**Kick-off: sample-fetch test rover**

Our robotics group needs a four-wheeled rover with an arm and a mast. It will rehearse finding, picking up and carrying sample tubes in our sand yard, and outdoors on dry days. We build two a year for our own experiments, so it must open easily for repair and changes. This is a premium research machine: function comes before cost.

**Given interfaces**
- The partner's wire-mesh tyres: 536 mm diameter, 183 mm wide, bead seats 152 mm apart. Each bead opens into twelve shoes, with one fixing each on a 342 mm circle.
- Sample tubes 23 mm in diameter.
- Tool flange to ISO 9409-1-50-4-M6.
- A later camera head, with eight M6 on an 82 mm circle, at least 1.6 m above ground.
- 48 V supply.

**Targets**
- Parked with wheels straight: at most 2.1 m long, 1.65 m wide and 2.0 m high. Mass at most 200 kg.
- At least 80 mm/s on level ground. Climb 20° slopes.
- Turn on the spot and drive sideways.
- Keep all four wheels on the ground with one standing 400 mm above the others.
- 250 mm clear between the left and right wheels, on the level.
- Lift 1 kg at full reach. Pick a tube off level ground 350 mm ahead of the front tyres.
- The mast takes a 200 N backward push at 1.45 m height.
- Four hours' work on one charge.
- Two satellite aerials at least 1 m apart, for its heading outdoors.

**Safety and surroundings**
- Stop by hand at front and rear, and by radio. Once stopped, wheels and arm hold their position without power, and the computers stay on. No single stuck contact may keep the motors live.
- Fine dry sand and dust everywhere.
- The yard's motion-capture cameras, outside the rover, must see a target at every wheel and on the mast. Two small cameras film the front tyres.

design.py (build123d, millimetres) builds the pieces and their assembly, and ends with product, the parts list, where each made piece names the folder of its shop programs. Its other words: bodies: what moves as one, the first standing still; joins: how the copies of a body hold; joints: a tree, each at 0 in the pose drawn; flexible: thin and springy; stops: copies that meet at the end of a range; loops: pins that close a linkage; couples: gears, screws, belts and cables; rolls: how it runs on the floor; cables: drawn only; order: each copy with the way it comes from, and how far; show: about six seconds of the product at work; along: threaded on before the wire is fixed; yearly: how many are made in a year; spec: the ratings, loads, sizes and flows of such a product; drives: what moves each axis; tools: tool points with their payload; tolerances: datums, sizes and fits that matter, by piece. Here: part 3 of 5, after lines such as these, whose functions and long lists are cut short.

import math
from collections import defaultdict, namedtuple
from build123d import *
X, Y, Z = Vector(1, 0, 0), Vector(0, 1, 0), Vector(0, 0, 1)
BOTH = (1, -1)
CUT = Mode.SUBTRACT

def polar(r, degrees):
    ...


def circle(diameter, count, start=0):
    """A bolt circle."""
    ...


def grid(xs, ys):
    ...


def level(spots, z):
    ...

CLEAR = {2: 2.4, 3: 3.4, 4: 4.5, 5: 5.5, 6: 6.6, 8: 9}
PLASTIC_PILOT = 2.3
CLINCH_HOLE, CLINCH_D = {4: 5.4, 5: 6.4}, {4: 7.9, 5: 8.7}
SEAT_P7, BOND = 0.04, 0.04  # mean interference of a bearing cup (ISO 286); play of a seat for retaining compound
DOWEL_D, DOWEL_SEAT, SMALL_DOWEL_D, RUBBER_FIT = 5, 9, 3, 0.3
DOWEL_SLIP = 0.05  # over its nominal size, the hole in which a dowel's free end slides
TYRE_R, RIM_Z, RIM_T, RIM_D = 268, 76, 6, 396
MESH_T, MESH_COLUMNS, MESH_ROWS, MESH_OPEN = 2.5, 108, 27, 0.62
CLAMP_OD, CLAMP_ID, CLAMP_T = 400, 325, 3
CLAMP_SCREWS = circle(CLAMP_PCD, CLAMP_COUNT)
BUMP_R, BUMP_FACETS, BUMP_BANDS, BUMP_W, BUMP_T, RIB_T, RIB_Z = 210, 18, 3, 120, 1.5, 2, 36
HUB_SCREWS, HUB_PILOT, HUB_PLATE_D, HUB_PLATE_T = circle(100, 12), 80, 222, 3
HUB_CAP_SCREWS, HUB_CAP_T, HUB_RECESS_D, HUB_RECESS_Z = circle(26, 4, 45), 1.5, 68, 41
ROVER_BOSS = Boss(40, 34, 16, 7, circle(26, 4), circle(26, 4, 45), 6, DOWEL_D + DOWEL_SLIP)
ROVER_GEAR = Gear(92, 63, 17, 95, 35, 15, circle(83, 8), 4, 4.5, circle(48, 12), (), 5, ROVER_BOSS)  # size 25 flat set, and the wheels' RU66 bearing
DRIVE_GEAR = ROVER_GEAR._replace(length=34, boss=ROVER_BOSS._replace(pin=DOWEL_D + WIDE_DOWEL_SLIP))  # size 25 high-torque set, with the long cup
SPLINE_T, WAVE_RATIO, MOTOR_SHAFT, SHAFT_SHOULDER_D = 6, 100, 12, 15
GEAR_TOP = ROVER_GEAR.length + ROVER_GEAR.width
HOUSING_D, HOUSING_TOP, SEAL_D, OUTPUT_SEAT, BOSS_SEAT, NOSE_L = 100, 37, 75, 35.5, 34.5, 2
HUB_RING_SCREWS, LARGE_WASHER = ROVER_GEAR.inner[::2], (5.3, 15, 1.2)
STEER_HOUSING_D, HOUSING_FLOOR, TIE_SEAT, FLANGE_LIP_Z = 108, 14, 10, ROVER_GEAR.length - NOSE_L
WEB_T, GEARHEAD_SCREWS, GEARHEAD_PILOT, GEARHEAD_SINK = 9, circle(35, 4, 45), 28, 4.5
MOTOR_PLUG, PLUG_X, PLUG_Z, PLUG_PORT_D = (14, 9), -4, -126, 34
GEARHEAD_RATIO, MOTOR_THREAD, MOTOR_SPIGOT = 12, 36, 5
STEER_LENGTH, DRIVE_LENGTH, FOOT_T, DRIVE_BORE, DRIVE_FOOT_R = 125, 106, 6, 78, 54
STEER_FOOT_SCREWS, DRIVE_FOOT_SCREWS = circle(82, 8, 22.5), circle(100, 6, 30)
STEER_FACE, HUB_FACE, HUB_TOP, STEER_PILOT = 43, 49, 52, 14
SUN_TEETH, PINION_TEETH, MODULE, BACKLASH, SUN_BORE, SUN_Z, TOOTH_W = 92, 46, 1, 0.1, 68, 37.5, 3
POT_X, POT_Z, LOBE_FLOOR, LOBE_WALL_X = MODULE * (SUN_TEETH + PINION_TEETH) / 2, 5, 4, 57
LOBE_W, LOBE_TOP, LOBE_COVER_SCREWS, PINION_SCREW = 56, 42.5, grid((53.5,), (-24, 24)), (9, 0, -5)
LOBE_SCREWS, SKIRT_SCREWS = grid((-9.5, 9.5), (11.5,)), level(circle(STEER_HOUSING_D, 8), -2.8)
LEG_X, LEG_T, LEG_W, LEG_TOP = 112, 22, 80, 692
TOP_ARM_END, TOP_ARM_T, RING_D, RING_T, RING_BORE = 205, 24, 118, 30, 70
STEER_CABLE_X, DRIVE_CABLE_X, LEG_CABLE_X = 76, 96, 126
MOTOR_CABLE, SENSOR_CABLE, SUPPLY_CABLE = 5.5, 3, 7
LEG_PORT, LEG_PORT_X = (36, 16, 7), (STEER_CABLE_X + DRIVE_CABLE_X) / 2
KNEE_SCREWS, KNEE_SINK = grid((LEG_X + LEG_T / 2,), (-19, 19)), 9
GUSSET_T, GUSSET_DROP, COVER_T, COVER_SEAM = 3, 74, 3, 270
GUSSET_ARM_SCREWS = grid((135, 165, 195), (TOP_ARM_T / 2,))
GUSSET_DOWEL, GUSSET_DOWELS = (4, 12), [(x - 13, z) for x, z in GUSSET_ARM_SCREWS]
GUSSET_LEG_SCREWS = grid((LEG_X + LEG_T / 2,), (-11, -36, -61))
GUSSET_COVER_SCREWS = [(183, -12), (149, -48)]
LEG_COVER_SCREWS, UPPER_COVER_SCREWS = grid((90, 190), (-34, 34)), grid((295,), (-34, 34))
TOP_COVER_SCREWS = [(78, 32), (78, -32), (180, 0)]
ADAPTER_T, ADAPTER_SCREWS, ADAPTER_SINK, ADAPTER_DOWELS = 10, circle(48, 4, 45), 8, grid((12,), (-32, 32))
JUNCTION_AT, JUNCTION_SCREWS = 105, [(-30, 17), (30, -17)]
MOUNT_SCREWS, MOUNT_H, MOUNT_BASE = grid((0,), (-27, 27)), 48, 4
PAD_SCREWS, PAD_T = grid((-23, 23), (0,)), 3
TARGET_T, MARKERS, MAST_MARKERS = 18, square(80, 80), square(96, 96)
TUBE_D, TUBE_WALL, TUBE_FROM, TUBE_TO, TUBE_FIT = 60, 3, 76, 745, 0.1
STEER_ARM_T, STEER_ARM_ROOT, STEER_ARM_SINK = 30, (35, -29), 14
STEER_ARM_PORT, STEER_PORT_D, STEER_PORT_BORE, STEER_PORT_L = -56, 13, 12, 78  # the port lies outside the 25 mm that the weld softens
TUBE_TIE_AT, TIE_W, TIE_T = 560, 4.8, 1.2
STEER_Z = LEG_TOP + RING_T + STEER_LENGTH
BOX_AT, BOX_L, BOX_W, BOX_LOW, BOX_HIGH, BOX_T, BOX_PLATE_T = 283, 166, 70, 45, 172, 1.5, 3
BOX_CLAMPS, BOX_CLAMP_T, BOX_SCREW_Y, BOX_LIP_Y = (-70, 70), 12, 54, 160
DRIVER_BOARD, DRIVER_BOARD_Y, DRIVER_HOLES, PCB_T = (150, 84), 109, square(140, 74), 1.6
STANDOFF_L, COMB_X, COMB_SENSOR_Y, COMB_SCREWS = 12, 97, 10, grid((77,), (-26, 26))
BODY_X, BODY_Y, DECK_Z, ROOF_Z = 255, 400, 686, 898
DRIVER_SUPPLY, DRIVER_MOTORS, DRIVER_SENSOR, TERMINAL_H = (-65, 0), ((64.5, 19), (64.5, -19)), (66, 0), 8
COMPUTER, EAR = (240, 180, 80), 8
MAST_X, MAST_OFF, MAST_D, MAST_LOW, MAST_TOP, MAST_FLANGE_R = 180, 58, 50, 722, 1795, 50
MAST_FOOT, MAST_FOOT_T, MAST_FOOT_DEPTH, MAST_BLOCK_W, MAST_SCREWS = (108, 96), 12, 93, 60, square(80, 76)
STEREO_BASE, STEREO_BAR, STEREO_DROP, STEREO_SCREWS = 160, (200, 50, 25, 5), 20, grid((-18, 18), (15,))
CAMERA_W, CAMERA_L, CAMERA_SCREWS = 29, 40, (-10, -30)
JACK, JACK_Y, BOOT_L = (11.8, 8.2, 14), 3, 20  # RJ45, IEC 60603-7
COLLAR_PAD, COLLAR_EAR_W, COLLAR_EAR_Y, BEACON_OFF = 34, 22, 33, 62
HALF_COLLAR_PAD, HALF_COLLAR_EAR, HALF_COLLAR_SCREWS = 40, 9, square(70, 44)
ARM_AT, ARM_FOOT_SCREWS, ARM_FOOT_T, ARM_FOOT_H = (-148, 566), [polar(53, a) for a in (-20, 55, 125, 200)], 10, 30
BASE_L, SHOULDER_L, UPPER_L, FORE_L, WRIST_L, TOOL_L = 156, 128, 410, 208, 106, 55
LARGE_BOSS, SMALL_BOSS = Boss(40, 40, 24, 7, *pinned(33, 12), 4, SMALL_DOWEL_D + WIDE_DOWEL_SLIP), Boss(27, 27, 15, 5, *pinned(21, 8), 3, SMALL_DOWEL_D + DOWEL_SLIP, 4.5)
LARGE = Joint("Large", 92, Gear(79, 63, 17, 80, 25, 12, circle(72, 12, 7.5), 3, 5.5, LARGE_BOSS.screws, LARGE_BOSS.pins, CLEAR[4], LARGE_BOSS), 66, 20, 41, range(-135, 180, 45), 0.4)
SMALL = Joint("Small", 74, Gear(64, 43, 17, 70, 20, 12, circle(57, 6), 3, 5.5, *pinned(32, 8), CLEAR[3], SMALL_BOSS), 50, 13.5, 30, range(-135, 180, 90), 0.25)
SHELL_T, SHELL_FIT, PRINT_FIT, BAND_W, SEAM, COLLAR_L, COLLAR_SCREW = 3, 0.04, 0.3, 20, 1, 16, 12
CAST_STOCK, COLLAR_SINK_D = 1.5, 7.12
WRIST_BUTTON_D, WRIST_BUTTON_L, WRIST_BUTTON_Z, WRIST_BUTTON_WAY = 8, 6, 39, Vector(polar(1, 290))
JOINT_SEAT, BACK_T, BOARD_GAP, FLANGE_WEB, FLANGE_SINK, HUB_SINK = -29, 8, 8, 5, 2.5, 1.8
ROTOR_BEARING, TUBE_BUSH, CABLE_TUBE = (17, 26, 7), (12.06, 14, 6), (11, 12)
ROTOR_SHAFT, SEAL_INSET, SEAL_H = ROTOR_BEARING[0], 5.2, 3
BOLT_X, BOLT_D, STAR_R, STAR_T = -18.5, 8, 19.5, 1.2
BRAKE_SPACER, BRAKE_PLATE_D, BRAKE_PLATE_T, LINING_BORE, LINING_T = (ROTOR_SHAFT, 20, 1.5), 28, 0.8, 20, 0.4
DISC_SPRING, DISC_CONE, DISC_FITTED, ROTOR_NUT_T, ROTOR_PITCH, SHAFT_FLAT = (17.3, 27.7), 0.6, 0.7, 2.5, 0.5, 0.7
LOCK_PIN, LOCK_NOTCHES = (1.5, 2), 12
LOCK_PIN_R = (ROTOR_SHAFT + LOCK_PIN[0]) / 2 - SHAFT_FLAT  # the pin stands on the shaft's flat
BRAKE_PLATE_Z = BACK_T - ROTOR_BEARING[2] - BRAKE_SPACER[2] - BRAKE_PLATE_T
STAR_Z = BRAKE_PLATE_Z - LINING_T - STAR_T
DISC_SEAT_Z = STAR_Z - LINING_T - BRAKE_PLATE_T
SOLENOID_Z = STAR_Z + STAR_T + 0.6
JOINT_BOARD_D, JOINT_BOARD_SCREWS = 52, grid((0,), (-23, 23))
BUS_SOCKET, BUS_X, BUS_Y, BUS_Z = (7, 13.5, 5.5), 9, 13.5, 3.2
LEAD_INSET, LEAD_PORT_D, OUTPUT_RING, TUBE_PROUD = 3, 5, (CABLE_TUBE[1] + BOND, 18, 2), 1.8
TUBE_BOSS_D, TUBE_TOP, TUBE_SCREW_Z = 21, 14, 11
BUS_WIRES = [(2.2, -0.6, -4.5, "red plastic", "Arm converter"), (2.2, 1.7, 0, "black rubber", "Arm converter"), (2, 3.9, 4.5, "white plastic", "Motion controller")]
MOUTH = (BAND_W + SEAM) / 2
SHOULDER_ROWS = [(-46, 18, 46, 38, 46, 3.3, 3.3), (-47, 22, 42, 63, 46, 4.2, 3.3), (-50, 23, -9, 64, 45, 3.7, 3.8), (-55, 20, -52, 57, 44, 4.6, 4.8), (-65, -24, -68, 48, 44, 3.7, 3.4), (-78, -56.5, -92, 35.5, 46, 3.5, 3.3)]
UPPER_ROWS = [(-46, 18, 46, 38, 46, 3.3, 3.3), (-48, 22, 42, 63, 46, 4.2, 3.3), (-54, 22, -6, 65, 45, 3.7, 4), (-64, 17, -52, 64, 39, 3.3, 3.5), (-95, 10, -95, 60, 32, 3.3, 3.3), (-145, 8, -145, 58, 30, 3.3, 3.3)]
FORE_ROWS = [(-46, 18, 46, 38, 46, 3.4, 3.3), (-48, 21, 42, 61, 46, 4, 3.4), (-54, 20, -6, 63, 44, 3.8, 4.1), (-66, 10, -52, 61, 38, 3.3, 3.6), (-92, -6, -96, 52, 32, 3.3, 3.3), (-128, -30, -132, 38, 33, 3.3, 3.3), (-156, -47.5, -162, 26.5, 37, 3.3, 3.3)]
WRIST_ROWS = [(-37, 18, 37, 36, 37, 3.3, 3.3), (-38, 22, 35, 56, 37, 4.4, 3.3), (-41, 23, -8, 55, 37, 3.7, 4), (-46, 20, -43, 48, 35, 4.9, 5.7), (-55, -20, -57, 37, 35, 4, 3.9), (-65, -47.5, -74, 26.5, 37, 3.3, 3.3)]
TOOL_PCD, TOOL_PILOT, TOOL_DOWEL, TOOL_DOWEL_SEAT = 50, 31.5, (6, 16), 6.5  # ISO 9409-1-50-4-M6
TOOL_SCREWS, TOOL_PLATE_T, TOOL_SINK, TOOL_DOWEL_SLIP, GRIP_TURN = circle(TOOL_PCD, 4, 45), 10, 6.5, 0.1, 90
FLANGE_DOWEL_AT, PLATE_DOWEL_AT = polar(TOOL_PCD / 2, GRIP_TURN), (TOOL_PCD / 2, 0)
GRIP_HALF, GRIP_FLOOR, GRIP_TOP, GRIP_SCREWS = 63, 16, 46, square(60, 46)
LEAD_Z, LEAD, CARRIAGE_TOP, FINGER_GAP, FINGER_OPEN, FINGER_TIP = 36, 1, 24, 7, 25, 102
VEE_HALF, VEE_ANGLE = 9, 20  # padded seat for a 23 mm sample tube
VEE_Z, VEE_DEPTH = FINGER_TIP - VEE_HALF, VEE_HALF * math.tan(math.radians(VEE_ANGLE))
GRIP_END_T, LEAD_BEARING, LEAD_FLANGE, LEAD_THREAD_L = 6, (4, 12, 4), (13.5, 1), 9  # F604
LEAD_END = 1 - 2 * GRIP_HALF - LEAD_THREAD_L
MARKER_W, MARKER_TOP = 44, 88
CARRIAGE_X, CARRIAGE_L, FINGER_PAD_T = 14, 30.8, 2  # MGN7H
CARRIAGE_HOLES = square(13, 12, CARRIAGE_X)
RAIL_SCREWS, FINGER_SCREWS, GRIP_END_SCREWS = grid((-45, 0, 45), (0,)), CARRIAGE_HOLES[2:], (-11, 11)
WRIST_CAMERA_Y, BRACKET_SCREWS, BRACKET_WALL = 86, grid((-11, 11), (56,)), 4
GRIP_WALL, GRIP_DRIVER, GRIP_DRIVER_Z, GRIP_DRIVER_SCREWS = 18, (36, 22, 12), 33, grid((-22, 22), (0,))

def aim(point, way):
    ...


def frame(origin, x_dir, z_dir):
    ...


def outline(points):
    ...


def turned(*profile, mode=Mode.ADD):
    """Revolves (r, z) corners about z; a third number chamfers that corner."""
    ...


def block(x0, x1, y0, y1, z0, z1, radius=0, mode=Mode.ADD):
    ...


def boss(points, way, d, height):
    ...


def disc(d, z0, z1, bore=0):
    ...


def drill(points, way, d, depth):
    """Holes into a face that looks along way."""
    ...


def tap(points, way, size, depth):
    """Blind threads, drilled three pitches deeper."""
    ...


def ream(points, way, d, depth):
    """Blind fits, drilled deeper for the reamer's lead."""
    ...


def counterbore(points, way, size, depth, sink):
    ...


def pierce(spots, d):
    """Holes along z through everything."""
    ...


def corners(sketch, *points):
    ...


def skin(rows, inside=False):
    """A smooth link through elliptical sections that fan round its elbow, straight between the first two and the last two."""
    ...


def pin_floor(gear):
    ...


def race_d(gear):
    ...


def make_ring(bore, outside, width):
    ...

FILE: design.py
def make_target_collar():
    """One half of a split clamp."""
    with BuildPart() as p:
        block(-30, 30, -HALF_COLLAR_PAD, -1, -35, 35, 4)
        block(-42, 42, -HALF_COLLAR_EAR, -1, -35, 35, 2)
        pierce([(0, 0)], MAST_D + TUBE_FIT)
        drill([(x, -HALF_COLLAR_EAR, z) for x, z in HALF_COLLAR_SCREWS], -Y, CLEAR[4], HALF_COLLAR_EAR)
        drill([(x, -HALF_COLLAR_PAD, z) for x, z in MOUNT_SCREWS], -Y, 3, 13.5)
    return p.part


def make_mast_collar():
    with BuildPart() as p:
        disc(58, -9, 9)
        block(-29, 29, -COLLAR_PAD, -6, -9, 9, 2)
        block(-COLLAR_EAR_W / 2, COLLAR_EAR_W / 2, 0, COLLAR_EAR_Y + 6, -9, 9, 2)
        pierce([(0, 0)], MAST_D + TUBE_FIT)
        block(-1.5, 1.5, 0, 50, -9, 9, mode=CUT)
        drill([(COLLAR_EAR_W / 2, COLLAR_EAR_Y, 0)], X, CLEAR[4], COLLAR_EAR_W)
        drill([(x, -COLLAR_PAD, z) for x, z in PAD_SCREWS], -Y, PLASTIC_PILOT, 9)
    return p.part


def fixing_pad():
    """The back plate by which a bought unit is screwed to a mast collar."""
    block(-30, 30, -9, 9, 0, PAD_T, 2)
    counterbore(level(PAD_SCREWS, 100), Z, 3, 100, 100 - PAD_T)


def make_radio():
    with BuildPart() as p:
        block(-20, 20, -95, 95, 1, 42)
        fillet(p.edges(), 14)
        fixing_pad()
    return p.part


def make_router():
    with BuildPart() as p:
        block(-34, 34, -190, 70, 12, 38)
        fillet(p.edges(), 8)
        block(-18, 18, -9, 9, 1, 12)
        for start, way in (((26, 50, 25), (0.85, -0.1, 0.5)), ((-26, 40, 25), (-0.3, 0.8, 0.6))):
            boss([start], way, 12, 95)
        fixing_pad()
    return p.part


def make_beacon():
    with BuildPart() as p:
        block(-12, 12, -9, 9, 1, BEACON_OFF)
        boss([(0, -65, BEACON_OFF)], Y, 22, 135)
        boss([(0, 70, BEACON_OFF)], Y, 36, 26)
        fixing_pad()
    return p.part


def make_beacon_lens():
    with BuildPart() as p:
        boss([(0, 96, BEACON_OFF)], Y, 36, 44)
        fillet(p.edges().sort_by(Axis.Y)[-1], 5)
    return p.part


def make_stop_box():
    with BuildPart() as p:
        block(-33, 33, -36, 36, 0, 42, 6)
        fillet(p.edges().group_by(Axis.Z)[-1], 3)
        drill([(0, 0, 42)], Z, 22, 32)
        fixing_pad()
    return p.part


def make_stop_receiver():
    with BuildPart() as p:
        block(-9, 9, -8, 8, 1, 35)
        block(-13, 13, -14, 14, 35, 100, 5)
        fixing_pad()
    return p.part


def make_work_lamp():
    with BuildPart() as p:
        extrude(Plane.YZ * outline([(-34, 1), (14, 1), (24, 62), (6, 62)]), 18, both=True)
        boss([(0, 18, 44)], Y, 34, 20)
        fixing_pad()
    return p.part


def make_stereo_bar():
    """The angle keeps its upstand only where it is bolted on, which leaves the cameras' backs free."""
    length, width, height, wall = STEREO_BAR
    with BuildPart() as p:
        block(-length / 2, length / 2, 0, wall, 0, width)
        block(-MAST_BLOCK_W / 2, MAST_BLOCK_W / 2, 0, height, 0, wall)
        pierce(STEREO_SCREWS, CLEAR[5])
        drill([(s * STEREO_BASE / 2, 0, width + z) for s in BOTH for z in CAMERA_SCREWS], -Y, CLEAR[3], wall)
    return p.part


def make_camera():
    half, x, top, floor = CAMERA_W / 2, JACK[0] / 2, JACK_Y + JACK[1] / 2, JACK[2] - CAMERA_L
    with BuildPart() as p:
        block(-half, half, -half, half, -CAMERA_L, 0, 2)
        drill([(0, 0, 0)], Z, 25.4, 6)  # C mount
        drill([(0, -half, z) for z in CAMERA_SCREWS], -Y, 3, 7)
        block(-x, x, top - JACK[1], top, -CAMERA_L, floor, mode=CUT)
        block(-2, 2, top, top + 2, -CAMERA_L, floor, mode=CUT)
        block(-2, 2, top, top + 2.6, 2 - CAMERA_L, floor, mode=CUT)  # the latch catches here
    return p.part


def make_camera_plug():
    x, top, nose = JACK[0] / 2 - 0.05, JACK_Y + JACK[1] / 2, JACK[2] - CAMERA_L
    latch = [(-1, 0), (1.9, 0), (1.9, -9), (2.5, -12), (1.9, -12), (1.9, -18), (1.2, -18), (1.2, -1.5), (-1, -1.5)]
    with BuildPart() as p:
        block(-x, x, top - JACK[1] + 0.05, top - 0.05, -CAMERA_L - 6, nose)
        block(-7, 7, JACK_Y - 5.5, JACK_Y + 5.5, -CAMERA_L - BOOT_L, -CAMERA_L - 6, 2)
        extrude(Plane.YZ * outline([(top + y, nose + z) for y, z in latch]), 1.6, both=True)
    return p.part


def make_lens():
    with BuildPart() as p:
        turned((0, -4), (12.7, -4), (12.7, 0), (18, 0), (18, 8), (20.5, 8), (20.5, 20), (19, 20), (19, 26), (20.5, 26), (20.5, 40), (19, 40), (19, 46),
               (27, 52), (27, 64), (24, 64), (22, 59), (0, 61))
    return p.part


# Arm joints: z toward the output, 0 at the seam

def spigot_r(joint):
    return joint.d / 2 - SHELL_T - SHELL_FIT / 2


def radial(joint, r, z):
    """A collar's screws; there is none in the crook of a link, where no key would reach it."""
    return [((*polar(r, a), z), Vector(polar(1, a))) for a in joint.collar]


def stations(joint):
    """Along the axis: the stator's seat, the housing's back and the driver board."""
    seat = JOINT_SEAT - 0.5 - joint.length
    return seat, seat - BACK_T, seat - BACK_T - BOARD_GAP


def joint_housing(joint):
    gear, spigot, end, motor, bearing = joint.gear, spigot_r(joint), 0.5 - BAND_W - COLLAR_L, joint.stator / 2, (ROTOR_BEARING[1] + BOND) / 2
    (seat, back, _), waist = stations(joint), round(math.hypot(*gear.outer[0]), 1) + 3
    with BuildPart() as p:
        turned((gear.ring_d / 2, 0, 0.3), (joint.d / 2, 0, 0.5), (joint.d / 2, -BAND_W, 0.5), (spigot, -BAND_W), (spigot, end, 1), (waist, end), (waist, end - 4.5, 1),
               (motor + 2.5, end - 4.5), (motor + 2.5, back, 1), (bearing - 1.5, back), (bearing - 1.5, seat - ROTOR_BEARING[2]), (bearing, seat - ROTOR_BEARING[2]), (bearing, seat, 0.3),
               (motor, seat), (motor, JOINT_SEAT, 0.5), (gear.spline_d / 2, JOINT_SEAT), (gear.spline_d / 2, -gear.width - 0.3), (gear.ring_d / 2, -gear.width - 0.3))
        tap(level(gear.outer, JOINT_SEAT), Z, 3, 7.3)
        drill(level(JOINT_BOARD_SCREWS, back), -Z, 3, BACK_T)
        drill([(motor - LEAD_INSET, 0, back)], -Z, LEAD_PORT_D, BACK_T)  # for the stator's leads
        drill([(BOLT_X, 0, back)], -Z, BOLT_D, BACK_T)  # for the brake's solenoid
        for point, way in radial(joint, spigot, -BAND_W - COLLAR_SCREW):
            tap([point], way, 3, 6)
    return p.part


def joint_flange(joint):
    """Its nose centres the flexspline, its step carries the dust seal, its boss holds the cable tube, and its rim stops on the ledge in the link's collar."""
    gear, spigot, top, bore, web = joint.gear, spigot_r(joint), SEAM + COLLAR_L, (CABLE_TUBE[1] + BOND) / 2, FLANGE_WEB + SEAM
    nose, pilot, tip, step = gear.boss.bore / 2 - 0.01, gear.bore / 2 - 0.02, -gear.width - gear.boss.hub - NOSE_L, joint.d / 2 - SEAL_INSET
    with BuildPart() as p:
        turned((bore, tip, 0.5), (nose, tip, 0.3), (nose, 0.5 - gear.width), (pilot, 0.5 - gear.width), (pilot, 0), (race_d(gear) / 2 - 1, 0), (race_d(gear) / 2 - 1, SEAM),
               (step, SEAM, 0.3), (step, SEAL_H), (spigot, SEAL_H), (spigot, top, 0.5), (spigot - 7, top, 0.5), (spigot - 7, web),
               (TUBE_BOSS_D / 2, web), (TUBE_BOSS_D / 2, TUBE_TOP), (bore, TUBE_TOP, 0.3))
        if gear.boss.hub:
            counterbore(level(gear.inner, web), Z, 3, web, FLANGE_SINK)
        else:
            pierce(gear.inner, gear.inner_hole)
        pierce(gear.dowels, SMALL_DOWEL_D)
        drill([(-TUBE_BOSS_D / 2, 0, TUBE_SCREW_Z)], -X, 3, TUBE_BOSS_D / 2)
        drill([(-spigot, 0, TUBE_SCREW_Z)], -X, CLEAR[4], 8)  # the tube's set screw and its key pass here
        for point, way in radial(joint, spigot, SEAM + COLLAR_SCREW):
            drill([point], way, 3, 8)
    return p.part


def joint_spacer(joint):
    gear = joint.gear
    bore = max(race_d(gear) + 3, gear.cup_d + 2) / 2
    with BuildPart() as p:
        turned((bore, SPLINE_T), (gear.spline_d / 2 - 0.05, SPLINE_T, 0.3), (gear.spline_d / 2 - 0.05, gear.length, 0.3), (bore, gear.length))
        pierce(gear.outer, CLEAR[3])
    return p.part


def make_flexspline_hub():
    """Joins a small joint's flexspline to the wider bolt circle of its bearing."""
    gear, boss = SMALL.gear, SMALL_BOSS
    low, top = gear.length - boss.hub, gear.length
    with BuildPart() as p:
        turned((boss.bore / 2, low), (20, low, 0.3), (20, top, 0.3), (13.6, top), (13.6, top - HUB_SINK), (boss.bore / 2, top - HUB_SINK, 0.3))
        pierce(boss.screws, CLEAR[3])
        pierce(gear.inner, 3)
        pierce(boss.pins, SMALL_DOWEL_D)
        pierce(gear.dowels, SMALL_DOWEL_D + DOWEL_SLIP)
    return p.part


def make_joint_seal(joint):
    """A V-ring, stretched onto the flange's step; its lip, drawn free, presses on the fixed face."""
    r = joint.d / 2 - SEAL_INSET
    bore = r - RUBBER_FIT
    with BuildPart() as p:
        turned((bore, SEAL_H), (bore, 1.1), (r, 1.1), (r + 1.4, -0.2), (r + 1.9, 0.1), (r + 0.8, 1.3), (r + 1.9, 1.6), (r + 1.9, SEAL_H))
    return p.part


def make_brake_solenoid():
    """Drawn with power on; without it, a spring shoots its bolt between the star's arms."""
    with BuildPart() as p:
        boss([(BOLT_X, 0, SOLENOID_Z)], Z, BOLT_D - BOND, BACK_T - 0.5 - SOLENOID_Z)
        boss([(BOLT_X, 0, SOLENOID_Z)], -Z, 3, 0.1)
    return p.part


def make_brake_star():
    """Free on the shaft, with a friction lining on each face."""
    with BuildPart() as p:
        with BuildSketch(Plane.XY.offset(STAR_Z)):
            Circle(15)
            for a in (30, 90, 150):
                SlotOverall(2 * STAR_R, 4, rotation=a)
            Circle(ROTOR_SHAFT / 2, mode=CUT)
        extrude(amount=STAR_T)
        disc(BRAKE_PLATE_D, STAR_Z - LINING_T, BRAKE_PLATE_Z, LINING_BORE)
    return p.part


def make_brake_plate():
    """Keyed on the shaft's flat, so that a slipping star can't turn the nut."""
    bore = ROTOR_SHAFT / 2 + 0.1
    with BuildPart() as p:
        disc(BRAKE_PLATE_D, 0, BRAKE_PLATE_T, 2 * bore)
        block(bore - SHAFT_FLAT, bore + 1, -4, 4, 0, BRAKE_PLATE_T)
    return p.part


def make_brake_spring(joint):
    """Drawn free, with its rim into the plate that it presses."""
    bore, rim = (d / 2 for d in DISC_SPRING)
    with BuildPart() as p:
        turned((bore, 0), (rim, DISC_CONE), (rim, DISC_CONE + joint.spring), (bore, joint.spring))
    return p.part


def make_rotor_encoder_ring():
    """A pin spanner screws it on until the star slips at its torque, and to the next notch; the lock pin keeps the setting."""
    with BuildPart() as p:
        disc(BRAKE_PLATE_D, 0, ROTOR_NUT_T, ROTOR_SHAFT)
        drill(level(circle(21, 2, 75), 0), -Z, 1.5, 1.5)
        drill(level(circle(2 * LOCK_PIN_R, LOCK_NOTCHES), 0), -Z, LOCK_PIN[0] + BOND, LOCK_PIN[1])
    return p.part


def make_lock_pin():
    """Stands on the rotor shaft's flat, in the encoder ring's notch that meets it, so the ring can't turn."""
    return make_dowel(*LOCK_PIN)


def make_large_joint_housing():
    return joint_housing(LARGE)


def make_small_joint_housing():
    return joint_housing(SMALL)


def make_large_joint_flange():
    return joint_flange(LARGE)


def make_small_joint_flange():
    return joint_flange(SMALL)


def make_large_joint_spacer():
    return joint_spacer(LARGE)


def make_small_joint_spacer():
    return joint_spacer(SMALL)


def shaft_end(joint):
    return stations(joint)[1] + DISC_SEAT_Z - DISC_FITTED - ROTOR_NUT_T


def rotor_shaft(joint):
    """One flat drives the wave generator, the other the brake's plates; M17 x 0.5 for the encoder ring."""
    r, bore, wave, top, end = (ROTOR_SHAFT - BOND) / 2, CABLE_TUBE[1] / 2 + 0.5, JOINT_SEAT + 0.5, JOINT_SEAT + SPLINE_T, shaft_end(joint)
    with BuildPart() as p:
        turned((TUBE_BUSH[1] / 2, end, 0.3), (r, end, 0.3), (r, wave - 3), (10, wave - 3), (10, wave), (r, wave), (r, top, 0.3), (bore, top),
               (bore, end + TUBE_BUSH[2]), (TUBE_BUSH[1] / 2, end + TUBE_BUSH[2]))
        for z0, z1 in ((wave, top), (end, stations(joint)[1])):
            block(r - SHAFT_FLAT, 11, -6, 6, z0, z1, mode=CUT)
    return p.part


def make_rotor_shaft():
    return rotor_shaft(SMALL)


def make_large_rotor_shaft():
    return rotor_shaft(LARGE)


def make_cable_tube(joint):
    return make_ring(*CABLE_TUBE, TUBE_TOP - stations(joint)[2] + TUBE_PROUD)


def make_stator(joint):
    with BuildPart() as p:
        disc(joint.stator - 0.06, 0, joint.length, joint.rotor + 1)
        with PolarLocations(joint.rotor / 2 + 2, 12, 15):
            Box(6, 1.5, 3 * joint.length, mode=CUT)
    return p.part


def make_rotor(joint):
    with BuildPart() as p:
        disc(joint.rotor, 1, joint.length - 2, ROTOR_SHAFT)
        disc(20, 0, 1, ROTOR_SHAFT)
    return p.part

def make_joint_driver():
    """It reads the output ring by its rim, and comes off over it. Each bus socket takes two power plugs and a CAN plug, lying flat from -x."""
    length, width, height = BUS_SOCKET
    with BuildPart() as p:
        disc(JOINT_BOARD_D, -PCB_T, 0, OUTPUT_RING[1] + 1)
        boss(level(JOINT_BOARD_SCREWS, 0), Z, 5.5, BOARD_GAP)
        for y in (BUS_Y, -BUS_Y):
            block(BUS_X, BUS_X + length, y - width / 2, y + width / 2, -PCB_T - height, -PCB_T)
            drill([(BUS_X, y + wire[2], -PCB_T - BUS_Z) for wire in BUS_WIRES], -X, 2.5, length - 1)
        pierce(JOINT_BOARD_SCREWS, CLEAR[3])
    return p.part


# Arm links

def collar_screws(joint, place):
    """The countersunk holes round a link's mouth; place has z into the link."""
    with Locations(*[place * aim(point, way) for point, way in radial(joint, joint.d / 2 + 0.5, COLLAR_SCREW)]):
        CounterSinkHole(CLEAR[3] / 2, COLLAR_SINK_D / 2 + 0.5, SHELL_T + 1.5, 90)


def limb_mouth(length):
    return frame((-length, 0, -MOUTH), Z, X)


def collar_rows(joint, place):
    """The two round sections of a collar, with stock for its bore."""
    r, wall = joint.d / 2, SHELL_T + CAST_STOCK
    edges = [[(place * Pos(x, 0, z)).position for x in (-r, r)] for z in (0, COLLAR_L + 1)]
    return [(a.X, a.Z, b.X, b.Z, r, wall, wall) for a, b in edges]


def link_rows(link):
    return [*collar_rows(*link.collars[0]), *link.rows, *collar_rows(*link.collars[1])[::-1]]


def link_shell(link):
    """A hollow casting; the barrel opens toward -z and the limb runs along -x."""
    with BuildPart() as p:
        add(skin(link_rows(link)))
        add(skin(link_rows(link), True), mode=CUT)
        for joint, place in link.collars:
            with Locations(place):
                Cylinder(joint.d / 2 - SHELL_T, 2 * COLLAR_L, mode=CUT)
            collar_screws(joint, place)
    return p.part


Link = namedtuple("Link", "rows collars")
SHOULDER = Link(SHOULDER_ROWS, [(LARGE, Location()), (LARGE, limb_mouth(SHOULDER_L - SEAM))])
UPPER_ARM = Link(UPPER_ROWS + [(-UPPER_L - r[0], r[1], -UPPER_L - r[2], *r[3:]) for r in UPPER_ROWS[::-1]], [(LARGE, Location()), (LARGE, Pos(-UPPER_L, 0) * Rot(0, 0, 180))])
FOREARM = Link(FORE_ROWS, [(LARGE, Location()), (SMALL, limb_mouth(FORE_L - BAND_W))])
WRIST = Link(WRIST_ROWS, [(SMALL, Location()), (SMALL, limb_mouth(WRIST_L - SEAM))])


def make_shoulder_shell():
    return link_shell(SHOULDER)


def make_upper_arm_shell():
    return link_shell(UPPER_ARM)


def make_forearm_shell():
    return link_shell(FOREARM)


def make_wrist_shell():
    return link_shell(WRIST)


def make_arm_foot():
    spigot, top = spigot_r(LARGE), ARM_FOOT_H + COLLAR_L
    with BuildPart() as p:
        turned((8, -4, 1), (11.9, -4, 0.5), (11.9, 0), (60, 0, 0.5), (60, ARM_FOOT_T, 1), (LARGE.d / 2, ARM_FOOT_T), (LARGE.d / 2, ARM_FOOT_H), (spigot, ARM_FOOT_H), (spigot, top, 1),
               (spigot - 7, top, 0.5), (spigot - 7, ARM_FOOT_T), (8, ARM_FOOT_T, 1))
        pierce(ARM_FOOT_SCREWS, 6)
        for point, way in radial(LARGE, spigot, ARM_FOOT_H + COLLAR_SCREW):
            drill([point], way, 3, 8)
    return p.part


def make_base_shell():
    r, length = LARGE.d / 2, BASE_L - BAND_W - ARM_FOOT_H
    with BuildPart() as p:
        turned((r - SHELL_T, 0, 0.3), (r, 0), (r, length), (r - SHELL_T, length, 0.3))
        collar_screws(LARGE, Location())
        collar_screws(LARGE, frame((0, 0, length), X, -Z))
    return p.part


def make_base_cover():
    with BuildPart() as p:
        turned((0, 0), (51, 0, 2), (51, 40, 2), (0, 40))
        block(-32, 32, -56, -20, 2, 88, 7)
        pierce([(0, 0)], LARGE.d + PRINT_FIT)
    return p.part


def make_tool_housing():
    r, bore = SMALL.d / 2, SMALL.d / 2 - SHELL_T
    with BuildPart() as p:
        turned((bore, 0, 0.3), (r, 0, 0.5), (r, TOOL_L, 2), (TOOL_PILOT / 2, TOOL_L, 0.5), (TOOL_PILOT / 2, TOOL_L - 3),
               (20, TOOL_L - 3), (20, TOOL_L - 8, 0.5), (bore, TOOL_L - 8))  # recessed for the loom
        pierce(TOOL_SCREWS, 6)
        ream([(*FLANGE_DOWEL_AT, TOOL_L)], Z, TOOL_DOWEL[0], TOOL_DOWEL_SEAT)
        drill([WRIST_BUTTON_WAY * r + Z * WRIST_BUTTON_Z], WRIST_BUTTON_WAY, WRIST_BUTTON_D, WRIST_BUTTON_L)
        collar_screws(SMALL, Location())
    return p.part


def make_wrist_button():
    """Pressed to lead the arm by hand."""
    r = (WRIST_BUTTON_D - TUBE_FIT) / 2
    with BuildPart() as p:
        turned((0, -WRIST_BUTTON_L), (r, -WRIST_BUTTON_L), (r, 0), (5, 0), (5, 1.5, 0.8), (0, 1.5))
    return p.part


# Gripper

def make_tool_plate():
    with BuildPart() as p:
        with BuildSketch() as plan:
            Polygon((-40, -42), (40, -42), (40, 36), (20, 64), (-20, 64), (-40, 36), align=None)
            fillet(plan.vertices(), 8)
        extrude(amount=TOOL_PLATE_T)
        disc(TOOL_PILOT - 0.05, -2, 0)
        pierce([(0, 0)], 20)
        block(-5.5, 5.5, -50, 0, 3, TOOL_PLATE_T, mode=CUT)  # cable way
        counterbore(level(TOOL_SCREWS, TOOL_PLATE_T), Z, 6, TOOL_PLATE_T, TOOL_SINK)
        counterbore(level(BRACKET_SCREWS, TOOL_PLATE_T), Z, 3, TOOL_PLATE_T, TOOL_PLATE_T - PAD_T)
        pierce(GRIP_SCREWS, 4)
        pierce([PLATE_DOWEL_AT], TOOL_DOWEL[0] + TOOL_DOWEL_SLIP)
    return p.part


def make_gripper_body():
    with BuildPart() as p:
        block(-GRIP_HALF, GRIP_HALF, -28, 28, TOOL_PLATE_T, GRIP_FLOOR, 8)
        block(-GRIP_HALF, GRIP_HALF, -GRIP_WALL, GRIP_WALL, GRIP_FLOOR, GRIP_TOP, 2)
        block(GRIP_END_T - GRIP_HALF, GRIP_HALF - GRIP_END_T, -14.5, 14.5, GRIP_FLOOR, GRIP_TOP, 5.5, CUT)
        pierce(GRIP_SCREWS, CLEAR[4])
        pierce(RAIL_SCREWS, 2)
        drill([(x, -GRIP_WALL, GRIP_DRIVER_Z) for x, _ in GRIP_DRIVER_SCREWS], -Y, 3, 4)
        drill([(GRIP_HALF, 0, LEAD_Z)], X, 10.1, 7)
        drill([(-GRIP_HALF, 0, LEAD_Z)], -X, LEAD_BEARING[1], 7)
        for s in BOTH:
            drill([(s * GRIP_HALF, y, LEAD_Z) for y in GRIP_END_SCREWS], X * s, 3, 9)
    return p.part


def make_finger():
    with BuildPart() as p:
        with BuildSketch(Plane.XZ) as side:
            Polygon((0, CARRIAGE_TOP), (29, CARRIAGE_TOP), (29, CARRIAGE_TOP + 4), (10, CARRIAGE_TOP + 4), (10, 52), (6, FINGER_TIP), (0, FINGER_TIP),
                    (VEE_DEPTH, VEE_Z), (0, VEE_Z - VEE_HALF), align=None)
            fillet(corners(side, (VEE_DEPTH, VEE_Z)), 3)
        extrude(amount=8.5, both=True)
        fillet(p.edges().filter_by(Axis.Y).sort_by_distance((10, 0, CARRIAGE_TOP + 4))[0], 3)
        drill([(0, 0, LEAD_Z)], -X, 9, 12)
        pierce(FINGER_SCREWS, CLEAR[2])
    return p.part


def make_finger_pad():
    with BuildPart() as p:
        block(-8, 8, 50, FINGER_TIP - 20, 0, FINGER_PAD_T, 2)
    return p.part


def make_seat_pad():
    """x along a flank of the finger's vee, from its root."""
    with BuildPart() as p:
        block(1.3, 9.3, -8, 8, 0, FINGER_PAD_T, 1)
    return p.part


def make_finger_rail():
    with BuildPart() as p:
        extrude(Plane.YZ * outline([(-3, 0), (3, 0), (3, 2.5), (3.5, 3), (3.5, 4.8), (-3.5, 4.8), (-3.5, 3), (-3, 2.5)]), GRIP_HALF - 7, both=True)
        counterbore(level(RAIL_SCREWS, 4.8), Z, 2, 4.8, 2.3)
    return p.part


def make_finger_carriage():
    top = CARRIAGE_TOP - GRIP_FLOOR
    with BuildPart() as p:
        block(CARRIAGE_X - CARRIAGE_L / 2, CARRIAGE_X + CARRIAGE_L / 2, -8.5, 8.5, 1.5, top)
        extrude(Plane.YZ * outline([(-3.04, 0), (3.04, 0), (3.04, 2.48), (3.54, 2.98), (3.54, 4.84), (-3.54, 4.84), (-3.54, 2.98), (-3.04, 2.48)]), 30, both=True, mode=CUT)
        drill(level(CARRIAGE_HOLES, top), Z, 2, 2.5)
    return p.part


def make_gripper_driver():
    x, y, height = GRIP_DRIVER[0] / 2, GRIP_DRIVER[1] / 2, GRIP_DRIVER[2]
    with BuildPart() as p:
        block(-x - EAR, x + EAR, -y, y, 0, PAD_T, 3)
        block(-x, x, -y, y, PAD_T, height, 2)
        pierce(GRIP_DRIVER_SCREWS, CLEAR[3])
    return p.part


def make_gripper_motor():
    with BuildPart() as p:
        block(-9, 9, -15, 15, 0, PAD_T, 3)
        disc(16, PAD_T, 40)
        disc(10, -3, 0)
        drill([(0, 0, -3)], -Z, 3.06, 13)
        pierce(grid((0,), GRIP_END_SCREWS), CLEAR[3])
    return p.part


def make_gripper_motor_shaft(play=0):
    with BuildPart() as p:
        disc(3 + play, -10, 9.9)
        block(1 + play / 2, 2, -2, 2, -10, -3.2, mode=CUT)  # driving flat
    return p.part


def make_lead_screw():
    """A shoulder and a nut hold its tip between two bearings; its head slides on the motor's flat, which so takes no thrust."""
    journal, shoulder = LEAD_BEARING[0] / 2, GRIP_END_T + LEAD_FLANGE[1] - 2 * GRIP_HALF
    with BuildPart() as p:
        turned((0, LEAD_END), (journal, LEAD_END, 0.4), (journal, shoulder), (2.5, shoulder), (2.5, -12), (4, -12), (4, -3.5), (0, -3.5))
        add(make_gripper_motor_shaft(BOND), mode=CUT)
        drill([(0, 0, -10)], Z, 3 + BOND, 1)
    return p.part


def make_lead_bearing_ring(outer):
    """z = 0 under the flange; the seals lie back from the faces."""
    bore, r, flange, top = LEAD_BEARING[0] / 2, LEAD_BEARING[1] / 2, LEAD_FLANGE[0] / 2, LEAD_FLANGE[1]
    low = top - LEAD_BEARING[2]
    with BuildPart() as p:
        if outer:
            turned((3.25, low + 0.3), (r - 1, low + 0.3), (r - 1, low), (r, low, 0.2), (r, 0), (flange, 0), (flange, top), (r - 1, top), (r - 1, top - 0.3), (3.25, top - 0.3))
        else:
            disc(6.4, low, top, 2 * bore)
    return p.part


def make_marker_plate():
    """Stays 14 behind the fingertips."""
    with BuildPart() as p:
        block(-17, 17, LEAD_Z - 11, MARKER_TOP - MARKER_W / 2, 0, 2, 2)
        block(-MARKER_W / 2, MARKER_W / 2, MARKER_TOP - MARKER_W, MARKER_TOP, 0, 2, 2)
        pierce([(0, LEAD_Z)], LEAD_FLANGE[0] + 1)
        pierce(grid(GRIP_END_SCREWS, (LEAD_Z,)), CLEAR[3])
    return p.part


def make_camera_bracket():
    half = CAMERA_W / 2
    out = WRIST_CAMERA_Y + half + BRACKET_WALL
    with BuildPart() as p:
        extrude(Plane.YZ * outline([(42, 0), (42, -8), (66, -40), (out, -40), (out, 0)]), half + BRACKET_WALL, both=True)
        block(-half - 0.3, half + 0.3, WRIST_CAMERA_Y - half - 0.5, WRIST_CAMERA_Y + half, -41, 1, mode=CUT)
        drill(level(BRACKET_SCREWS, 0), Z, PLASTIC_PILOT, 9)
        drill([(0, out, z + 2) for z in CAMERA_SCREWS], Y, CLEAR[3], BRACKET_WALL)
    return p.part


# Fasteners

def hexagon(across, z0, z1, mode=Mode.ADD):
    extrude(outline(level(circle(across / math.cos(math.pi / 6), 6), z0)), z1 - z0, dir=Z, mode=mode)


def make_cap_screw(d, length):
    head, key = {2: (3.8, 1.5), 3: (5.5, 2.5), 4: (7, 3), 5: (8.5, 4), 6: (10, 5), 8: (13, 6)}[d]
    with BuildPart() as p:
        turned((0, -length), (d / 2, -length, d / 10), (d / 2, 0), (head / 2, 0), (head / 2, d, d / 10), (0, d))
        hexagon(key, 0.45 * d, d, CUT)
    return p.part


def make_button_screw(d, length):
    with BuildPart() as p:
        with BuildSketch(Plane.XZ):
            with BuildLine():
                Polyline((0.39 * d, 0.55 * d), (0, 0.55 * d), (0, -length), (d / 2, -length), (d / 2, 0), (0.95 * d, 0), (0.95 * d, 0.08 * d))
                RadiusArc((0.39 * d, 0.55 * d), (0.95 * d, 0.08 * d), 1.2 * d)
            make_face()
        revolve(axis=Axis.Z)
        hexagon({3: 2, 4: 2.5, 5: 3}[d], 0.2 * d, d, CUT)
    return p.part


def make_countersunk_screw(d, length):
    with BuildPart() as p:
        turned((0, -length), (d / 2, -length), (d / 2, -0.62 * d), (1.12 * d, 0), (0, 0))
        hexagon({3: 2, 5: 3}[d], -0.4 * d, 0, CUT)
    return p.part


def make_tapping_screw(d, length):
    with BuildPart() as p:
        turned((0, -length), (d / 10, -length), (d / 2, 0.8 * d - length), (d / 2, 0), (0.95 * d, 0), (0.95 * d, 0.83 * d, d / 3), (0, 0.83 * d))
    return p.part


def make_set_screw(d, length):
    with BuildPart() as p:
        disc(d, -length, 0)
        hexagon(d / 2, -2, 0, CUT)
    return p.part


def make_dowel(d, length, fit=0):
    r = (d + fit) / 2
    with BuildPart() as p:
        turned((0, 0), (r, 0, d / 10), (r, length, d / 10), (0, length))
    return p.part


def make_clinch_nut(d):
    with BuildPart() as p:
        disc(CLINCH_HOLE[d], -0.9, 0, d)
        disc(CLINCH_D[d], 0, 2, d)
    return p.part


def make_nut(d, across, height):
    with BuildPart() as p:
        hexagon(across, 0, height)
        pierce([(0, 0)], d)
    return p.part


# Assembly: each function below fits its pieces in the order in which the shop does

PLACES, BODIES = defaultdict(list), defaultdict(list, chassis=[])
JOINS, JOINTS, STOPS, LOOPS, COUPLES, DRIVES, CABLES, WHEELS, TOOLS = ([] for _ in range(9))
FLIP, HERE = Rot(180, 0, 0), Location()
BLUE_LEAD = "#1d5f9e plastic"
SIDES, ENDS = {1: "left", -1: "right"}, {1: "rear", -1: "front"}
NOSE, REAR = frame((0, -BODY_Y, 0), X, -Y), frame((0, BODY_Y, 0), -X, Y)


def numbers(vector):
    return [round(v, 4) for v in vector]


class Bench:
    """A group that is built on its own: its steps, the frame that they are given in, and the body that they add to."""

    def __init__(self, name, place=HERE, body="chassis", steps=None):
        self.name, self.place, self.body, self.steps = name, place, body, [] if steps is None else steps

    def at(self, place=HERE, body=None):
        return Bench(self.name, self.place * place, body or self.body, self.steps)

    def aside(self, name, place=HERE, body=None):
        return Bench(name, self.place * place, body or self.body)

    def point(self, point=(0, 0, 0)):
        return numbers((self.place * Pos(Vector(point))).position)

    def way(self, way=Z):
        return numbers((Rot(*self.place.orientation) * Pos(Vector(way).normalized())).position)

    def copy(self, piece, place=HERE, body=None):
        PLACES[piece].append(self.place * place)
        BODIES[body or self.body].append(name := f"{piece}-{len(PLACES[piece])}")
        return name

    def step(self, names, way, travel):
        self.steps.append({"put": names, "from": self.way(way), "travel": travel} if self.steps else {"put": names})
        return names

    def put(self, piece, *places, way=Z, travel=60, **joins):
        names = self.step([self.copy(piece, place) for place in places or (HERE,)], way, travel)
        JOINS.extend([name, other, how] for name in names for how, other in joins.items())
        return names[0]

    def unit(self, parts, place=HERE, way=Z, travel=60):
        """The parts of one bought unit, each on its body."""
        return self.step([self.copy(piece, place, body) for piece, body in parts.items()], way, travel)

    def slip(self, piece, place, *moves):
        """Brings a piece in round a corner; the moves lead from its place outward."""
        self.lead_in(self.copy(piece, place), *moves)

    def lead_in(self, name, *moves):
        self.steps.append({"put": [name], "path": [numbers(Vector(self.way(move)) * move.length) for move in moves]})

    def screws(self, size, points, way=Z, kind="Screw"):
        self.put(f"{kind} {size}", *[aim(p, way) for p in points], way=way, travel=float(size.split("x")[1]) + 2)

    def flange_screws(self, size, spots, z):
        """A bolt circle under an overhang: each screw comes in from the side."""
        for spot in spots:
            self.slip(f"Screw {size}", Pos(*spot, z), Z * (float(size.split("x")[1]) + 2), Vector(spot))

    def tie(self, piece, place, around):
        self.steps.append({"put": [name := self.copy(piece, place)], "in_place": "tied"})
        JOINS.append([name, around, "tie"])

    def take(self, group):
        self.steps.append({"group": group.name, "steps": group.steps})
        return "@" + group.name

    def fit(self, group, way=Z, travel=60):
        self.step([self.take(group)], way, travel)

    def joint(self, name, on, kind="hinge", way=Z, **words):
        JOINTS.append({"name": name, "type": kind, "on": on, "moves": name, "at": self.point(), "axis": self.way(way), **words})

    def via(self, *points):
        """Points of a cable: (x, y, z), or (x, y, z, direction)."""
        return [(self.body, Vector(self.point(p[:3])), self.way(p[3]) if len(p) > 3 else None) for p in points]


def cable(d, points, finish="black rubber"):
    ways = [(b[1] - a[1]).normalized() for a, b in zip(points, points[1:])]
    through = [[body, numbers(p), way or numbers((u + v).normalized())] for (body, p, way), u, v in zip(points, ways[:1] + ways, ways + ways[-1:])]
    CABLES.append({"d": d, "finish": finish, "through": through})


def backward(points):
    return [(body, point, way and [-v for v in way]) for body, point, way in points[::-1]]


def fit_wave_gear(fixed, output, size, rotor):
    """Circular spline, flexspline and wave generator."""
    names = [fixed.copy(f"{size} circular spline"), output.copy(f"{size} flexspline"), fixed.copy(f"{size} wave generator", body=rotor)]
    return fixed.step(names, Z, 50)


def fit_roller_bearing(fixed, output, size):
    return fixed.step([fixed.copy(f"{size} roller outer ring"), output.copy(f"{size} roller inner ring")], Z, 40)


def fit_steering_output(head, output, housing, pins, joint):
    """The bearing is clamped on its flange on the bench. Both ring nuts are set in medium threadlocker, with a face spanner at 120 N m."""
    head.screws("M4x18", level(ROVER_GEAR.outer, TIE_SEAT))
    output.put("Dowel 5x40", *pins)
    core = output.aside(f"{joint} flange with bearing")
    flange = core.put("Steering flange")
    fit_roller_bearing(core.at(body=head.body), core, "Steering")
    core.put("Inner ring nut")
    output.fit(core)
    nut = head.put("Outer ring nut")
    head.put("Steering seal", Pos(0, 0, GEAR_TOP), press=nut)
    return flange


def fit_wheel_output(head, output, housing, pins, joint):
    """The dowels are pressed into the hub on the bench, and slide into the flexspline."""
    fit_roller_bearing(head, output, "Drive")
    head.screws("M4x55", level(DRIVE_GEAR.outer, GEAR_TOP - DRIVE_GEAR.sink))
    head.put("Output seal", Pos(0, 0, GEAR_TOP), press=housing)
    hub = output.aside(f"{joint} hub with dowels")
    flange = hub.put("Wheel hub")
    hub.put("Dowel 5x16", *pins, way=-Z, travel=20, press=flange)
    output.fit(hub)
    output.screws("M5x12", level(HUB_RING_SCREWS, OUTPUT_SEAT))
    return flange


def build_actuator(bench, kind, output_body, joint, **rating):
    """Built up on the leg: the barrel is screwed down while a straight driver still reaches its foot."""
    gear, housing, fit_output, foot_screws, foot_screw, length = {
        "Steering": (ROVER_GEAR, "Gear housing", fit_steering_output, STEER_FOOT_SCREWS, "Screw M4x16", STEER_LENGTH),
        "Drive": (DRIVE_GEAR, "Drive gear housing", fit_wheel_output, DRIVE_FOOT_SCREWS, "Screw M4x14", DRIVE_LENGTH),
    }[kind]
    rotor, spindle = f"{joint} gearhead", f"{joint} motor"
    barrel, pack = bench.aside(f"{joint} barrel"), bench.aside(f"{joint} gearmotor")
    barrel.put(f"{kind} barrel")
    _, shaft, pinion = pack.unit({"Gearhead": None, "Gearhead shaft": rotor, "Gearhead pinion": spindle})
    motor, magnets, *_ = pack.unit({"Motor": None, "Motor rotor": spindle, "Motor brake": None, "Motor encoder": None}, way=-Z)
    barrel.fit(pack, -Z, 145)
    barrel.screws("M4x12", level(GEARHEAD_SCREWS, -GEARHEAD_SINK))
    bench.fit(barrel)
    bench.put(foot_screw, *[Pos(p) for p in level(foot_screws, FOOT_T - length)], travel=length + 20)
    spline, cup, wave = fit_wave_gear(bench, bench.at(body=output_body), kind, rotor)
    keeper = bench.at(Pos(0, 0, SPLINE_T), rotor)
    keeper.put("Large washer")
    keeper.screws("M5x12", [(0, 0, LARGE_WASHER[2])])
    housing = bench.put(housing)
    head = bench.at(Pos(0, 0, gear.length - ROVER_GEAR.length))
    output = head.at(body=output_body)
    flange = fit_output(head, output, housing, [Pos(p) for p in level(ROVER_BOSS.pins, pin_floor(ROVER_GEAR))], joint)
    output.screws("M6x25", level(ROVER_BOSS.screws, BOSS_SEAT))
    bench.joint(rotor, bench.body)
    bench.joint(spindle, bench.body)
    JOINS.append([pinion, magnets, "glue"])
    COUPLES.append({"follows": rotor, "drive": joint, "ratio": WAVE_RATIO, "between": [wave, cup], "unit": True})
    COUPLES.append({"follows": spindle, "drive": rotor, "ratio": GEARHEAD_RATIO, "between": [pinion, shaft], "unit": True})
    DRIVES.append({"joint": joint, "by": [motor, magnets], "brake": True, **rating})
    return output, flange


def build_wheel(bench):
    base = bench.put("Wheel disc", Pos(0, 0, -RIM_Z))
    drum = bench.put("Wheel drum", Pos(0, 0, RIM_T - RIM_Z), weld=base)
    ribs = [bench.put("Bump rib", Pos(0, 0, z - RIB_T / 2), travel=140, weld=drum) for z in (-RIB_Z, RIB_Z)]
    for a in range(0, 360, 360 // BUMP_BANDS):
        JOINS.append([bench.at(Rot(0, 0, a)).put("Bump band", way=polar(1, 180 / BUMP_BANDS), weld=ribs[0]), ribs[1], "weld"])
    bench.put("Rim ring", Pos(0, 0, RIM_Z - RIM_T), weld=drum)
    tyre = bench.copy("Tyre")
    bench.steps.append({"put": [tyre], "in_place": "opened"})  # one bead's shoes are folded outward, and back onto their rim once the tyre is on
    for side in (bench, bench.at(FLIP)):
        side.put("Clamp ring", Pos(0, 0, RIM_Z + MESH_T))
        side.screws("M4x12", level(CLAMP_SCREWS, RIM_Z + MESH_T + CLAMP_T))
    WHEELS.append([bench.body, tyre])


def fit_target(mount, piece, markers, size, kind="Screw"):
    mount.put("Target mount")
    mount.screws(size, level(MOUNT_SCREWS, MOUNT_BASE), kind=kind)
    bench = mount.at(Pos(0, 0, MOUNT_H))
    star = bench.put(piece)
    bench.screws("2.9x9.5", level(PAD_SCREWS, PAD_T), kind="Tapping screw")
    bench.put("Marker ball", *[Pos(p) for p in level(markers, TARGET_T)], travel=15, glue=star)

def build_leg(leg, corner, rocker):
    steer, wheel, sensor = leg.body, f"{corner} wheel", f"{corner} sensor"
    top = leg.at(Pos(0, 0, LEG_TOP))
    beam = top.put("Top arm")
    actuator = leg.at(Pos(0, 0, STEER_Z))
    _, flange = build_actuator(actuator, "Steering", rocker, steer, rated=60, peak=110, speed=15)
    for point in SKIRT_SCREWS:
        actuator.screws("M3x8", [point], Vector(point[:2]), "Set screw")
    sun = actuator.at(body=rocker).put("Sun gear", Pos(0, 0, SUN_Z), glue=flange)
    actuator.put("Sensor lobe", way=X)
    actuator.screws("M3x10", [(LOBE_WALL_X, y, z) for y, z in LOBE_SCREWS], X)
    pot = actuator.at(Pos(POT_X, 0, POT_Z))
    pot.unit({"Steering sensor": None, "Steering sensor shaft": sensor}, way=-Z, travel=45)
    pot.put("Sensor nut", Pos(0, 0, LOBE_FLOOR))
    pinion = actuator.aside(f"{corner} pinion", Pos(POT_X, 0, SUN_Z) * Rot(0, 0, 180 / PINION_TEETH), sensor)
    COUPLES.append({"follows": sensor, "drive": steer, "ratio": SUN_TEETH / PINION_TEETH, "between": [pinion.put("Sensor pinion"), sun]})
    pinion.screws("M3x6", [PINION_SCREW], X, "Set screw")
    actuator.fit(pinion)
    actuator.put("Sensor cover")
    actuator.screws("2.9x13", level(LOBE_COVER_SCREWS, LOBE_TOP), kind="Tapping screw")
    pot.joint(sensor, steer)
    actuator.joint(steer, rocker, range=[-95, 95])

    upright, knee = leg.at(frame((LEG_X, 0, TYRE_R), Z, X)), top.at(frame((0, 0, 0), X, -Y))
    post = upright.put("Upright", way=-X)
    top.screws("M8x30", level(KNEE_SCREWS, TOP_ARM_T - KNEE_SINK))
    knee.put("Corner cover", way=X, travel=90)
    for s in BOTH:
        face = s * (LEG_W / 2 + GUSSET_T)
        knee.put("Gusset", Pos(0, 0, min(face, face - s * GUSSET_T)), way=Z * s)
        knee.screws("M5x12", level(GUSSET_ARM_SCREWS + GUSSET_LEG_SCREWS, face), Z * s)
        knee.put("Dowel 4x12", *[aim(p, Z * -s) for p in level(GUSSET_DOWELS, face + s)], way=Z * s, travel=14, press=beam)
        knee.screws("2.9x9.5", level(GUSSET_COVER_SCREWS, face), Z * s, "Tapping screw")
    axle = leg.at(frame((LEG_X - ADAPTER_T - DRIVE_LENGTH, 0, TYRE_R), Z, -X))
    upright.put("Dowel 5x16", *[aim(p, -Z) for p in level(ADAPTER_DOWELS, DOWEL_SEAT)], way=-Z, press=post)
    axle.put("Drive adapter", Pos(0, 0, -DRIVE_LENGTH - ADAPTER_T))
    upright.screws("M6x25", level(ADAPTER_SCREWS, LEG_T - ADAPTER_SINK))
    hub, _ = build_actuator(axle, "Drive", wheel, wheel, rated=75, peak=160, speed=21)
    junction = upright.at(Pos(JUNCTION_AT, 0, 0) * FLIP)
    junction.put("Junction box")
    junction.screws("M4x12", level(JUNCTION_SCREWS, PAD_T))
    for bench, piece, spots, z in ((upright, "Leg cover", LEG_COVER_SCREWS, LEG_T), (upright, "Upper leg cover", UPPER_COVER_SCREWS, LEG_T), (top, "Top cover", TOP_COVER_SCREWS, TOP_ARM_T)):
        cover = bench.put(piece, Pos(0, 0, z), travel=30)
        bench.screws("M3x8", level(spots, z + COVER_T))
    top.put("Leg grommet", Pos(LEG_PORT_X, 0, TOP_ARM_T + COVER_T), travel=20, snap=cover)
    fit_target(upright.at(Pos(0, 0, LEG_T + COVER_T)), "Wheel target", MARKERS, "M4x16")

    rim = leg.aside(f"{corner} rim and tyre", frame((0, 0, TYRE_R), Z, X), wheel)
    build_wheel(rim)
    rim.joint(wheel, steer)
    hub.fit(rim, travel=200)
    hub.put("Hub plate", Pos(0, 0, HUB_FACE + RIM_T))
    hub.screws("M5x18", level(HUB_SCREWS, HUB_FACE + RIM_T + HUB_PLATE_T))
    hub.put("Hub cap", Pos(0, 0, HUB_RECESS_Z))
    hub.screws("M3x8", level(HUB_CAP_SCREWS, HUB_RECESS_Z + HUB_CAP_T))
    cable(MOTOR_CABLE, upright.via((JUNCTION_AT - 3, 0, 0, Z), (JUNCTION_AT - 20, 0, 17, -X)) + axle.via((25, 0, PLUG_Z, -X), (PLUG_X, 0, PLUG_Z, -X)))


def fit_driver_box(box, end):
    cover, plate = box.at(frame((0, 0, 0), X, -Y)), box.at(frame((-BOX_W / 2 - BOX_PLATE_T, 0, 0), Y, X))
    tray = plate.aside(f"{box.body} driver tray {ENDS[end]}")
    wall = tray.put("Driver plate")
    tray.put("Clinch nut M4", Pos(0, BOX_LIP_Y, BOX_PLATE_T), press=wall)
    for a in (0, 180):
        comb = tray.at(Pos(0, DRIVER_BOARD_Y) * Rot(0, 0, a))
        comb.put("Cord grip")
        comb.screws("2.9x9.5", level(COMB_SCREWS, 0), -Z, "Tapping screw")
    card = fit_board(tray.at(Pos(0, DRIVER_BOARD_Y) * Rot(0, 0, 90 - 90 * end)), "Driver board", DRIVER_HOLES, wall)
    plate.fit(tray, -Z)
    plate.screws("M4x10", level(grid(BOX_CLAMPS, (BOX_SCREW_Y,)), 0), -Z, "Button screw")
    cover.put("Driver cover", way=Y, travel=140)
    cover.screws("M4x10", [(BOX_W / 2 + BOX_T, BOX_SCREW_Y, z) for z in BOX_CLAMPS], X, "Button screw")
    plate.screws("M4x8", [(0, BOX_LIP_Y, -BOX_T)], -Z, "Button screw")
    return card


def fit_board(bench, piece, holes, wall):
    bench.put("Standoff", *[Pos(p) for p in holes], travel=20, press=wall)
    card = bench.at(Pos(0, 0, STANDOFF_L))
    card.put(piece)
    card.screws("M3x8", level(holes, PCB_T))
    return card


def wire_corner(card, box, tip, leg, end):
    """Wheel, steering and sensor cables: along the tube, through the steering arm, and down to the leg in a loop that is slack at full lock.
    They pass the arm with bare crimp contacts, which then latch into the driver board's plugs."""
    port, along, junction = STEER_Z + STEER_FACE + STEER_ARM_T / 2, Y * end, TYRE_R + JUNCTION_AT
    entry = lambda x: [(x, 0, LEG_TOP + TOP_ARM_T + z, -Z) for z in (8, 0)]
    to_wheel = [*entry(DRIVE_CABLE_X), (LEG_X - 1, 0, LEG_TOP + 12, X), (LEG_CABLE_X, 0, LEG_TOP - 2, -Z), (LEG_CABLE_X, 0, junction + 18, -Z), (LEG_X, 0, junction + 3, -X)]
    to_steering = [*entry(STEER_CABLE_X), (STEER_CABLE_X - 19, 0, LEG_TOP + 10.5, -X), *[(x, 0, STEER_Z + PLUG_Z, -X) for x in (10, PLUG_X)]]
    to_sensor = [(POT_X + 16, 16 * end, STEER_Z - 68, -along - X), (POT_X, 0, STEER_Z + POT_Z - 31, Z)]
    for d, (px, py), dx, dz, angle, tail in ((MOTOR_CABLE, DRIVER_MOTORS[1], -2.9, -1, -9, to_wheel), (MOTOR_CABLE, DRIVER_MOTORS[0], 2.9, -1, 1, to_steering), (SENSOR_CABLE, DRIVER_SENSOR, 0, 3.5, 9, to_sensor)):
        out, up = polar((TUBE_D + d) / 2, angle)
        cable(d, card.via((px, py, TERMINAL_H, X), *[(COMB_X + x, py or COMB_SENSOR_Y, TERMINAL_H, X) for x in (-5, 5)])
              + box.via((36 + dx, end * 190, 54 + dz), (out, end * (TUBE_TIE_AT - BOX_AT), up, along))
              + tip.via((STEER_ARM_PORT + dx, -end * 45, port + dz, along), (STEER_ARM_PORT + dx, end * 38, port + dz, along), (-25, end * (82 - dx), port + 22 + dz, X))
              + leg.via((76 - dx, end * (84 - dx), STEER_Z + 24 + dz), (110 - dx, end * (48 - dz), STEER_Z - 45), *tail))
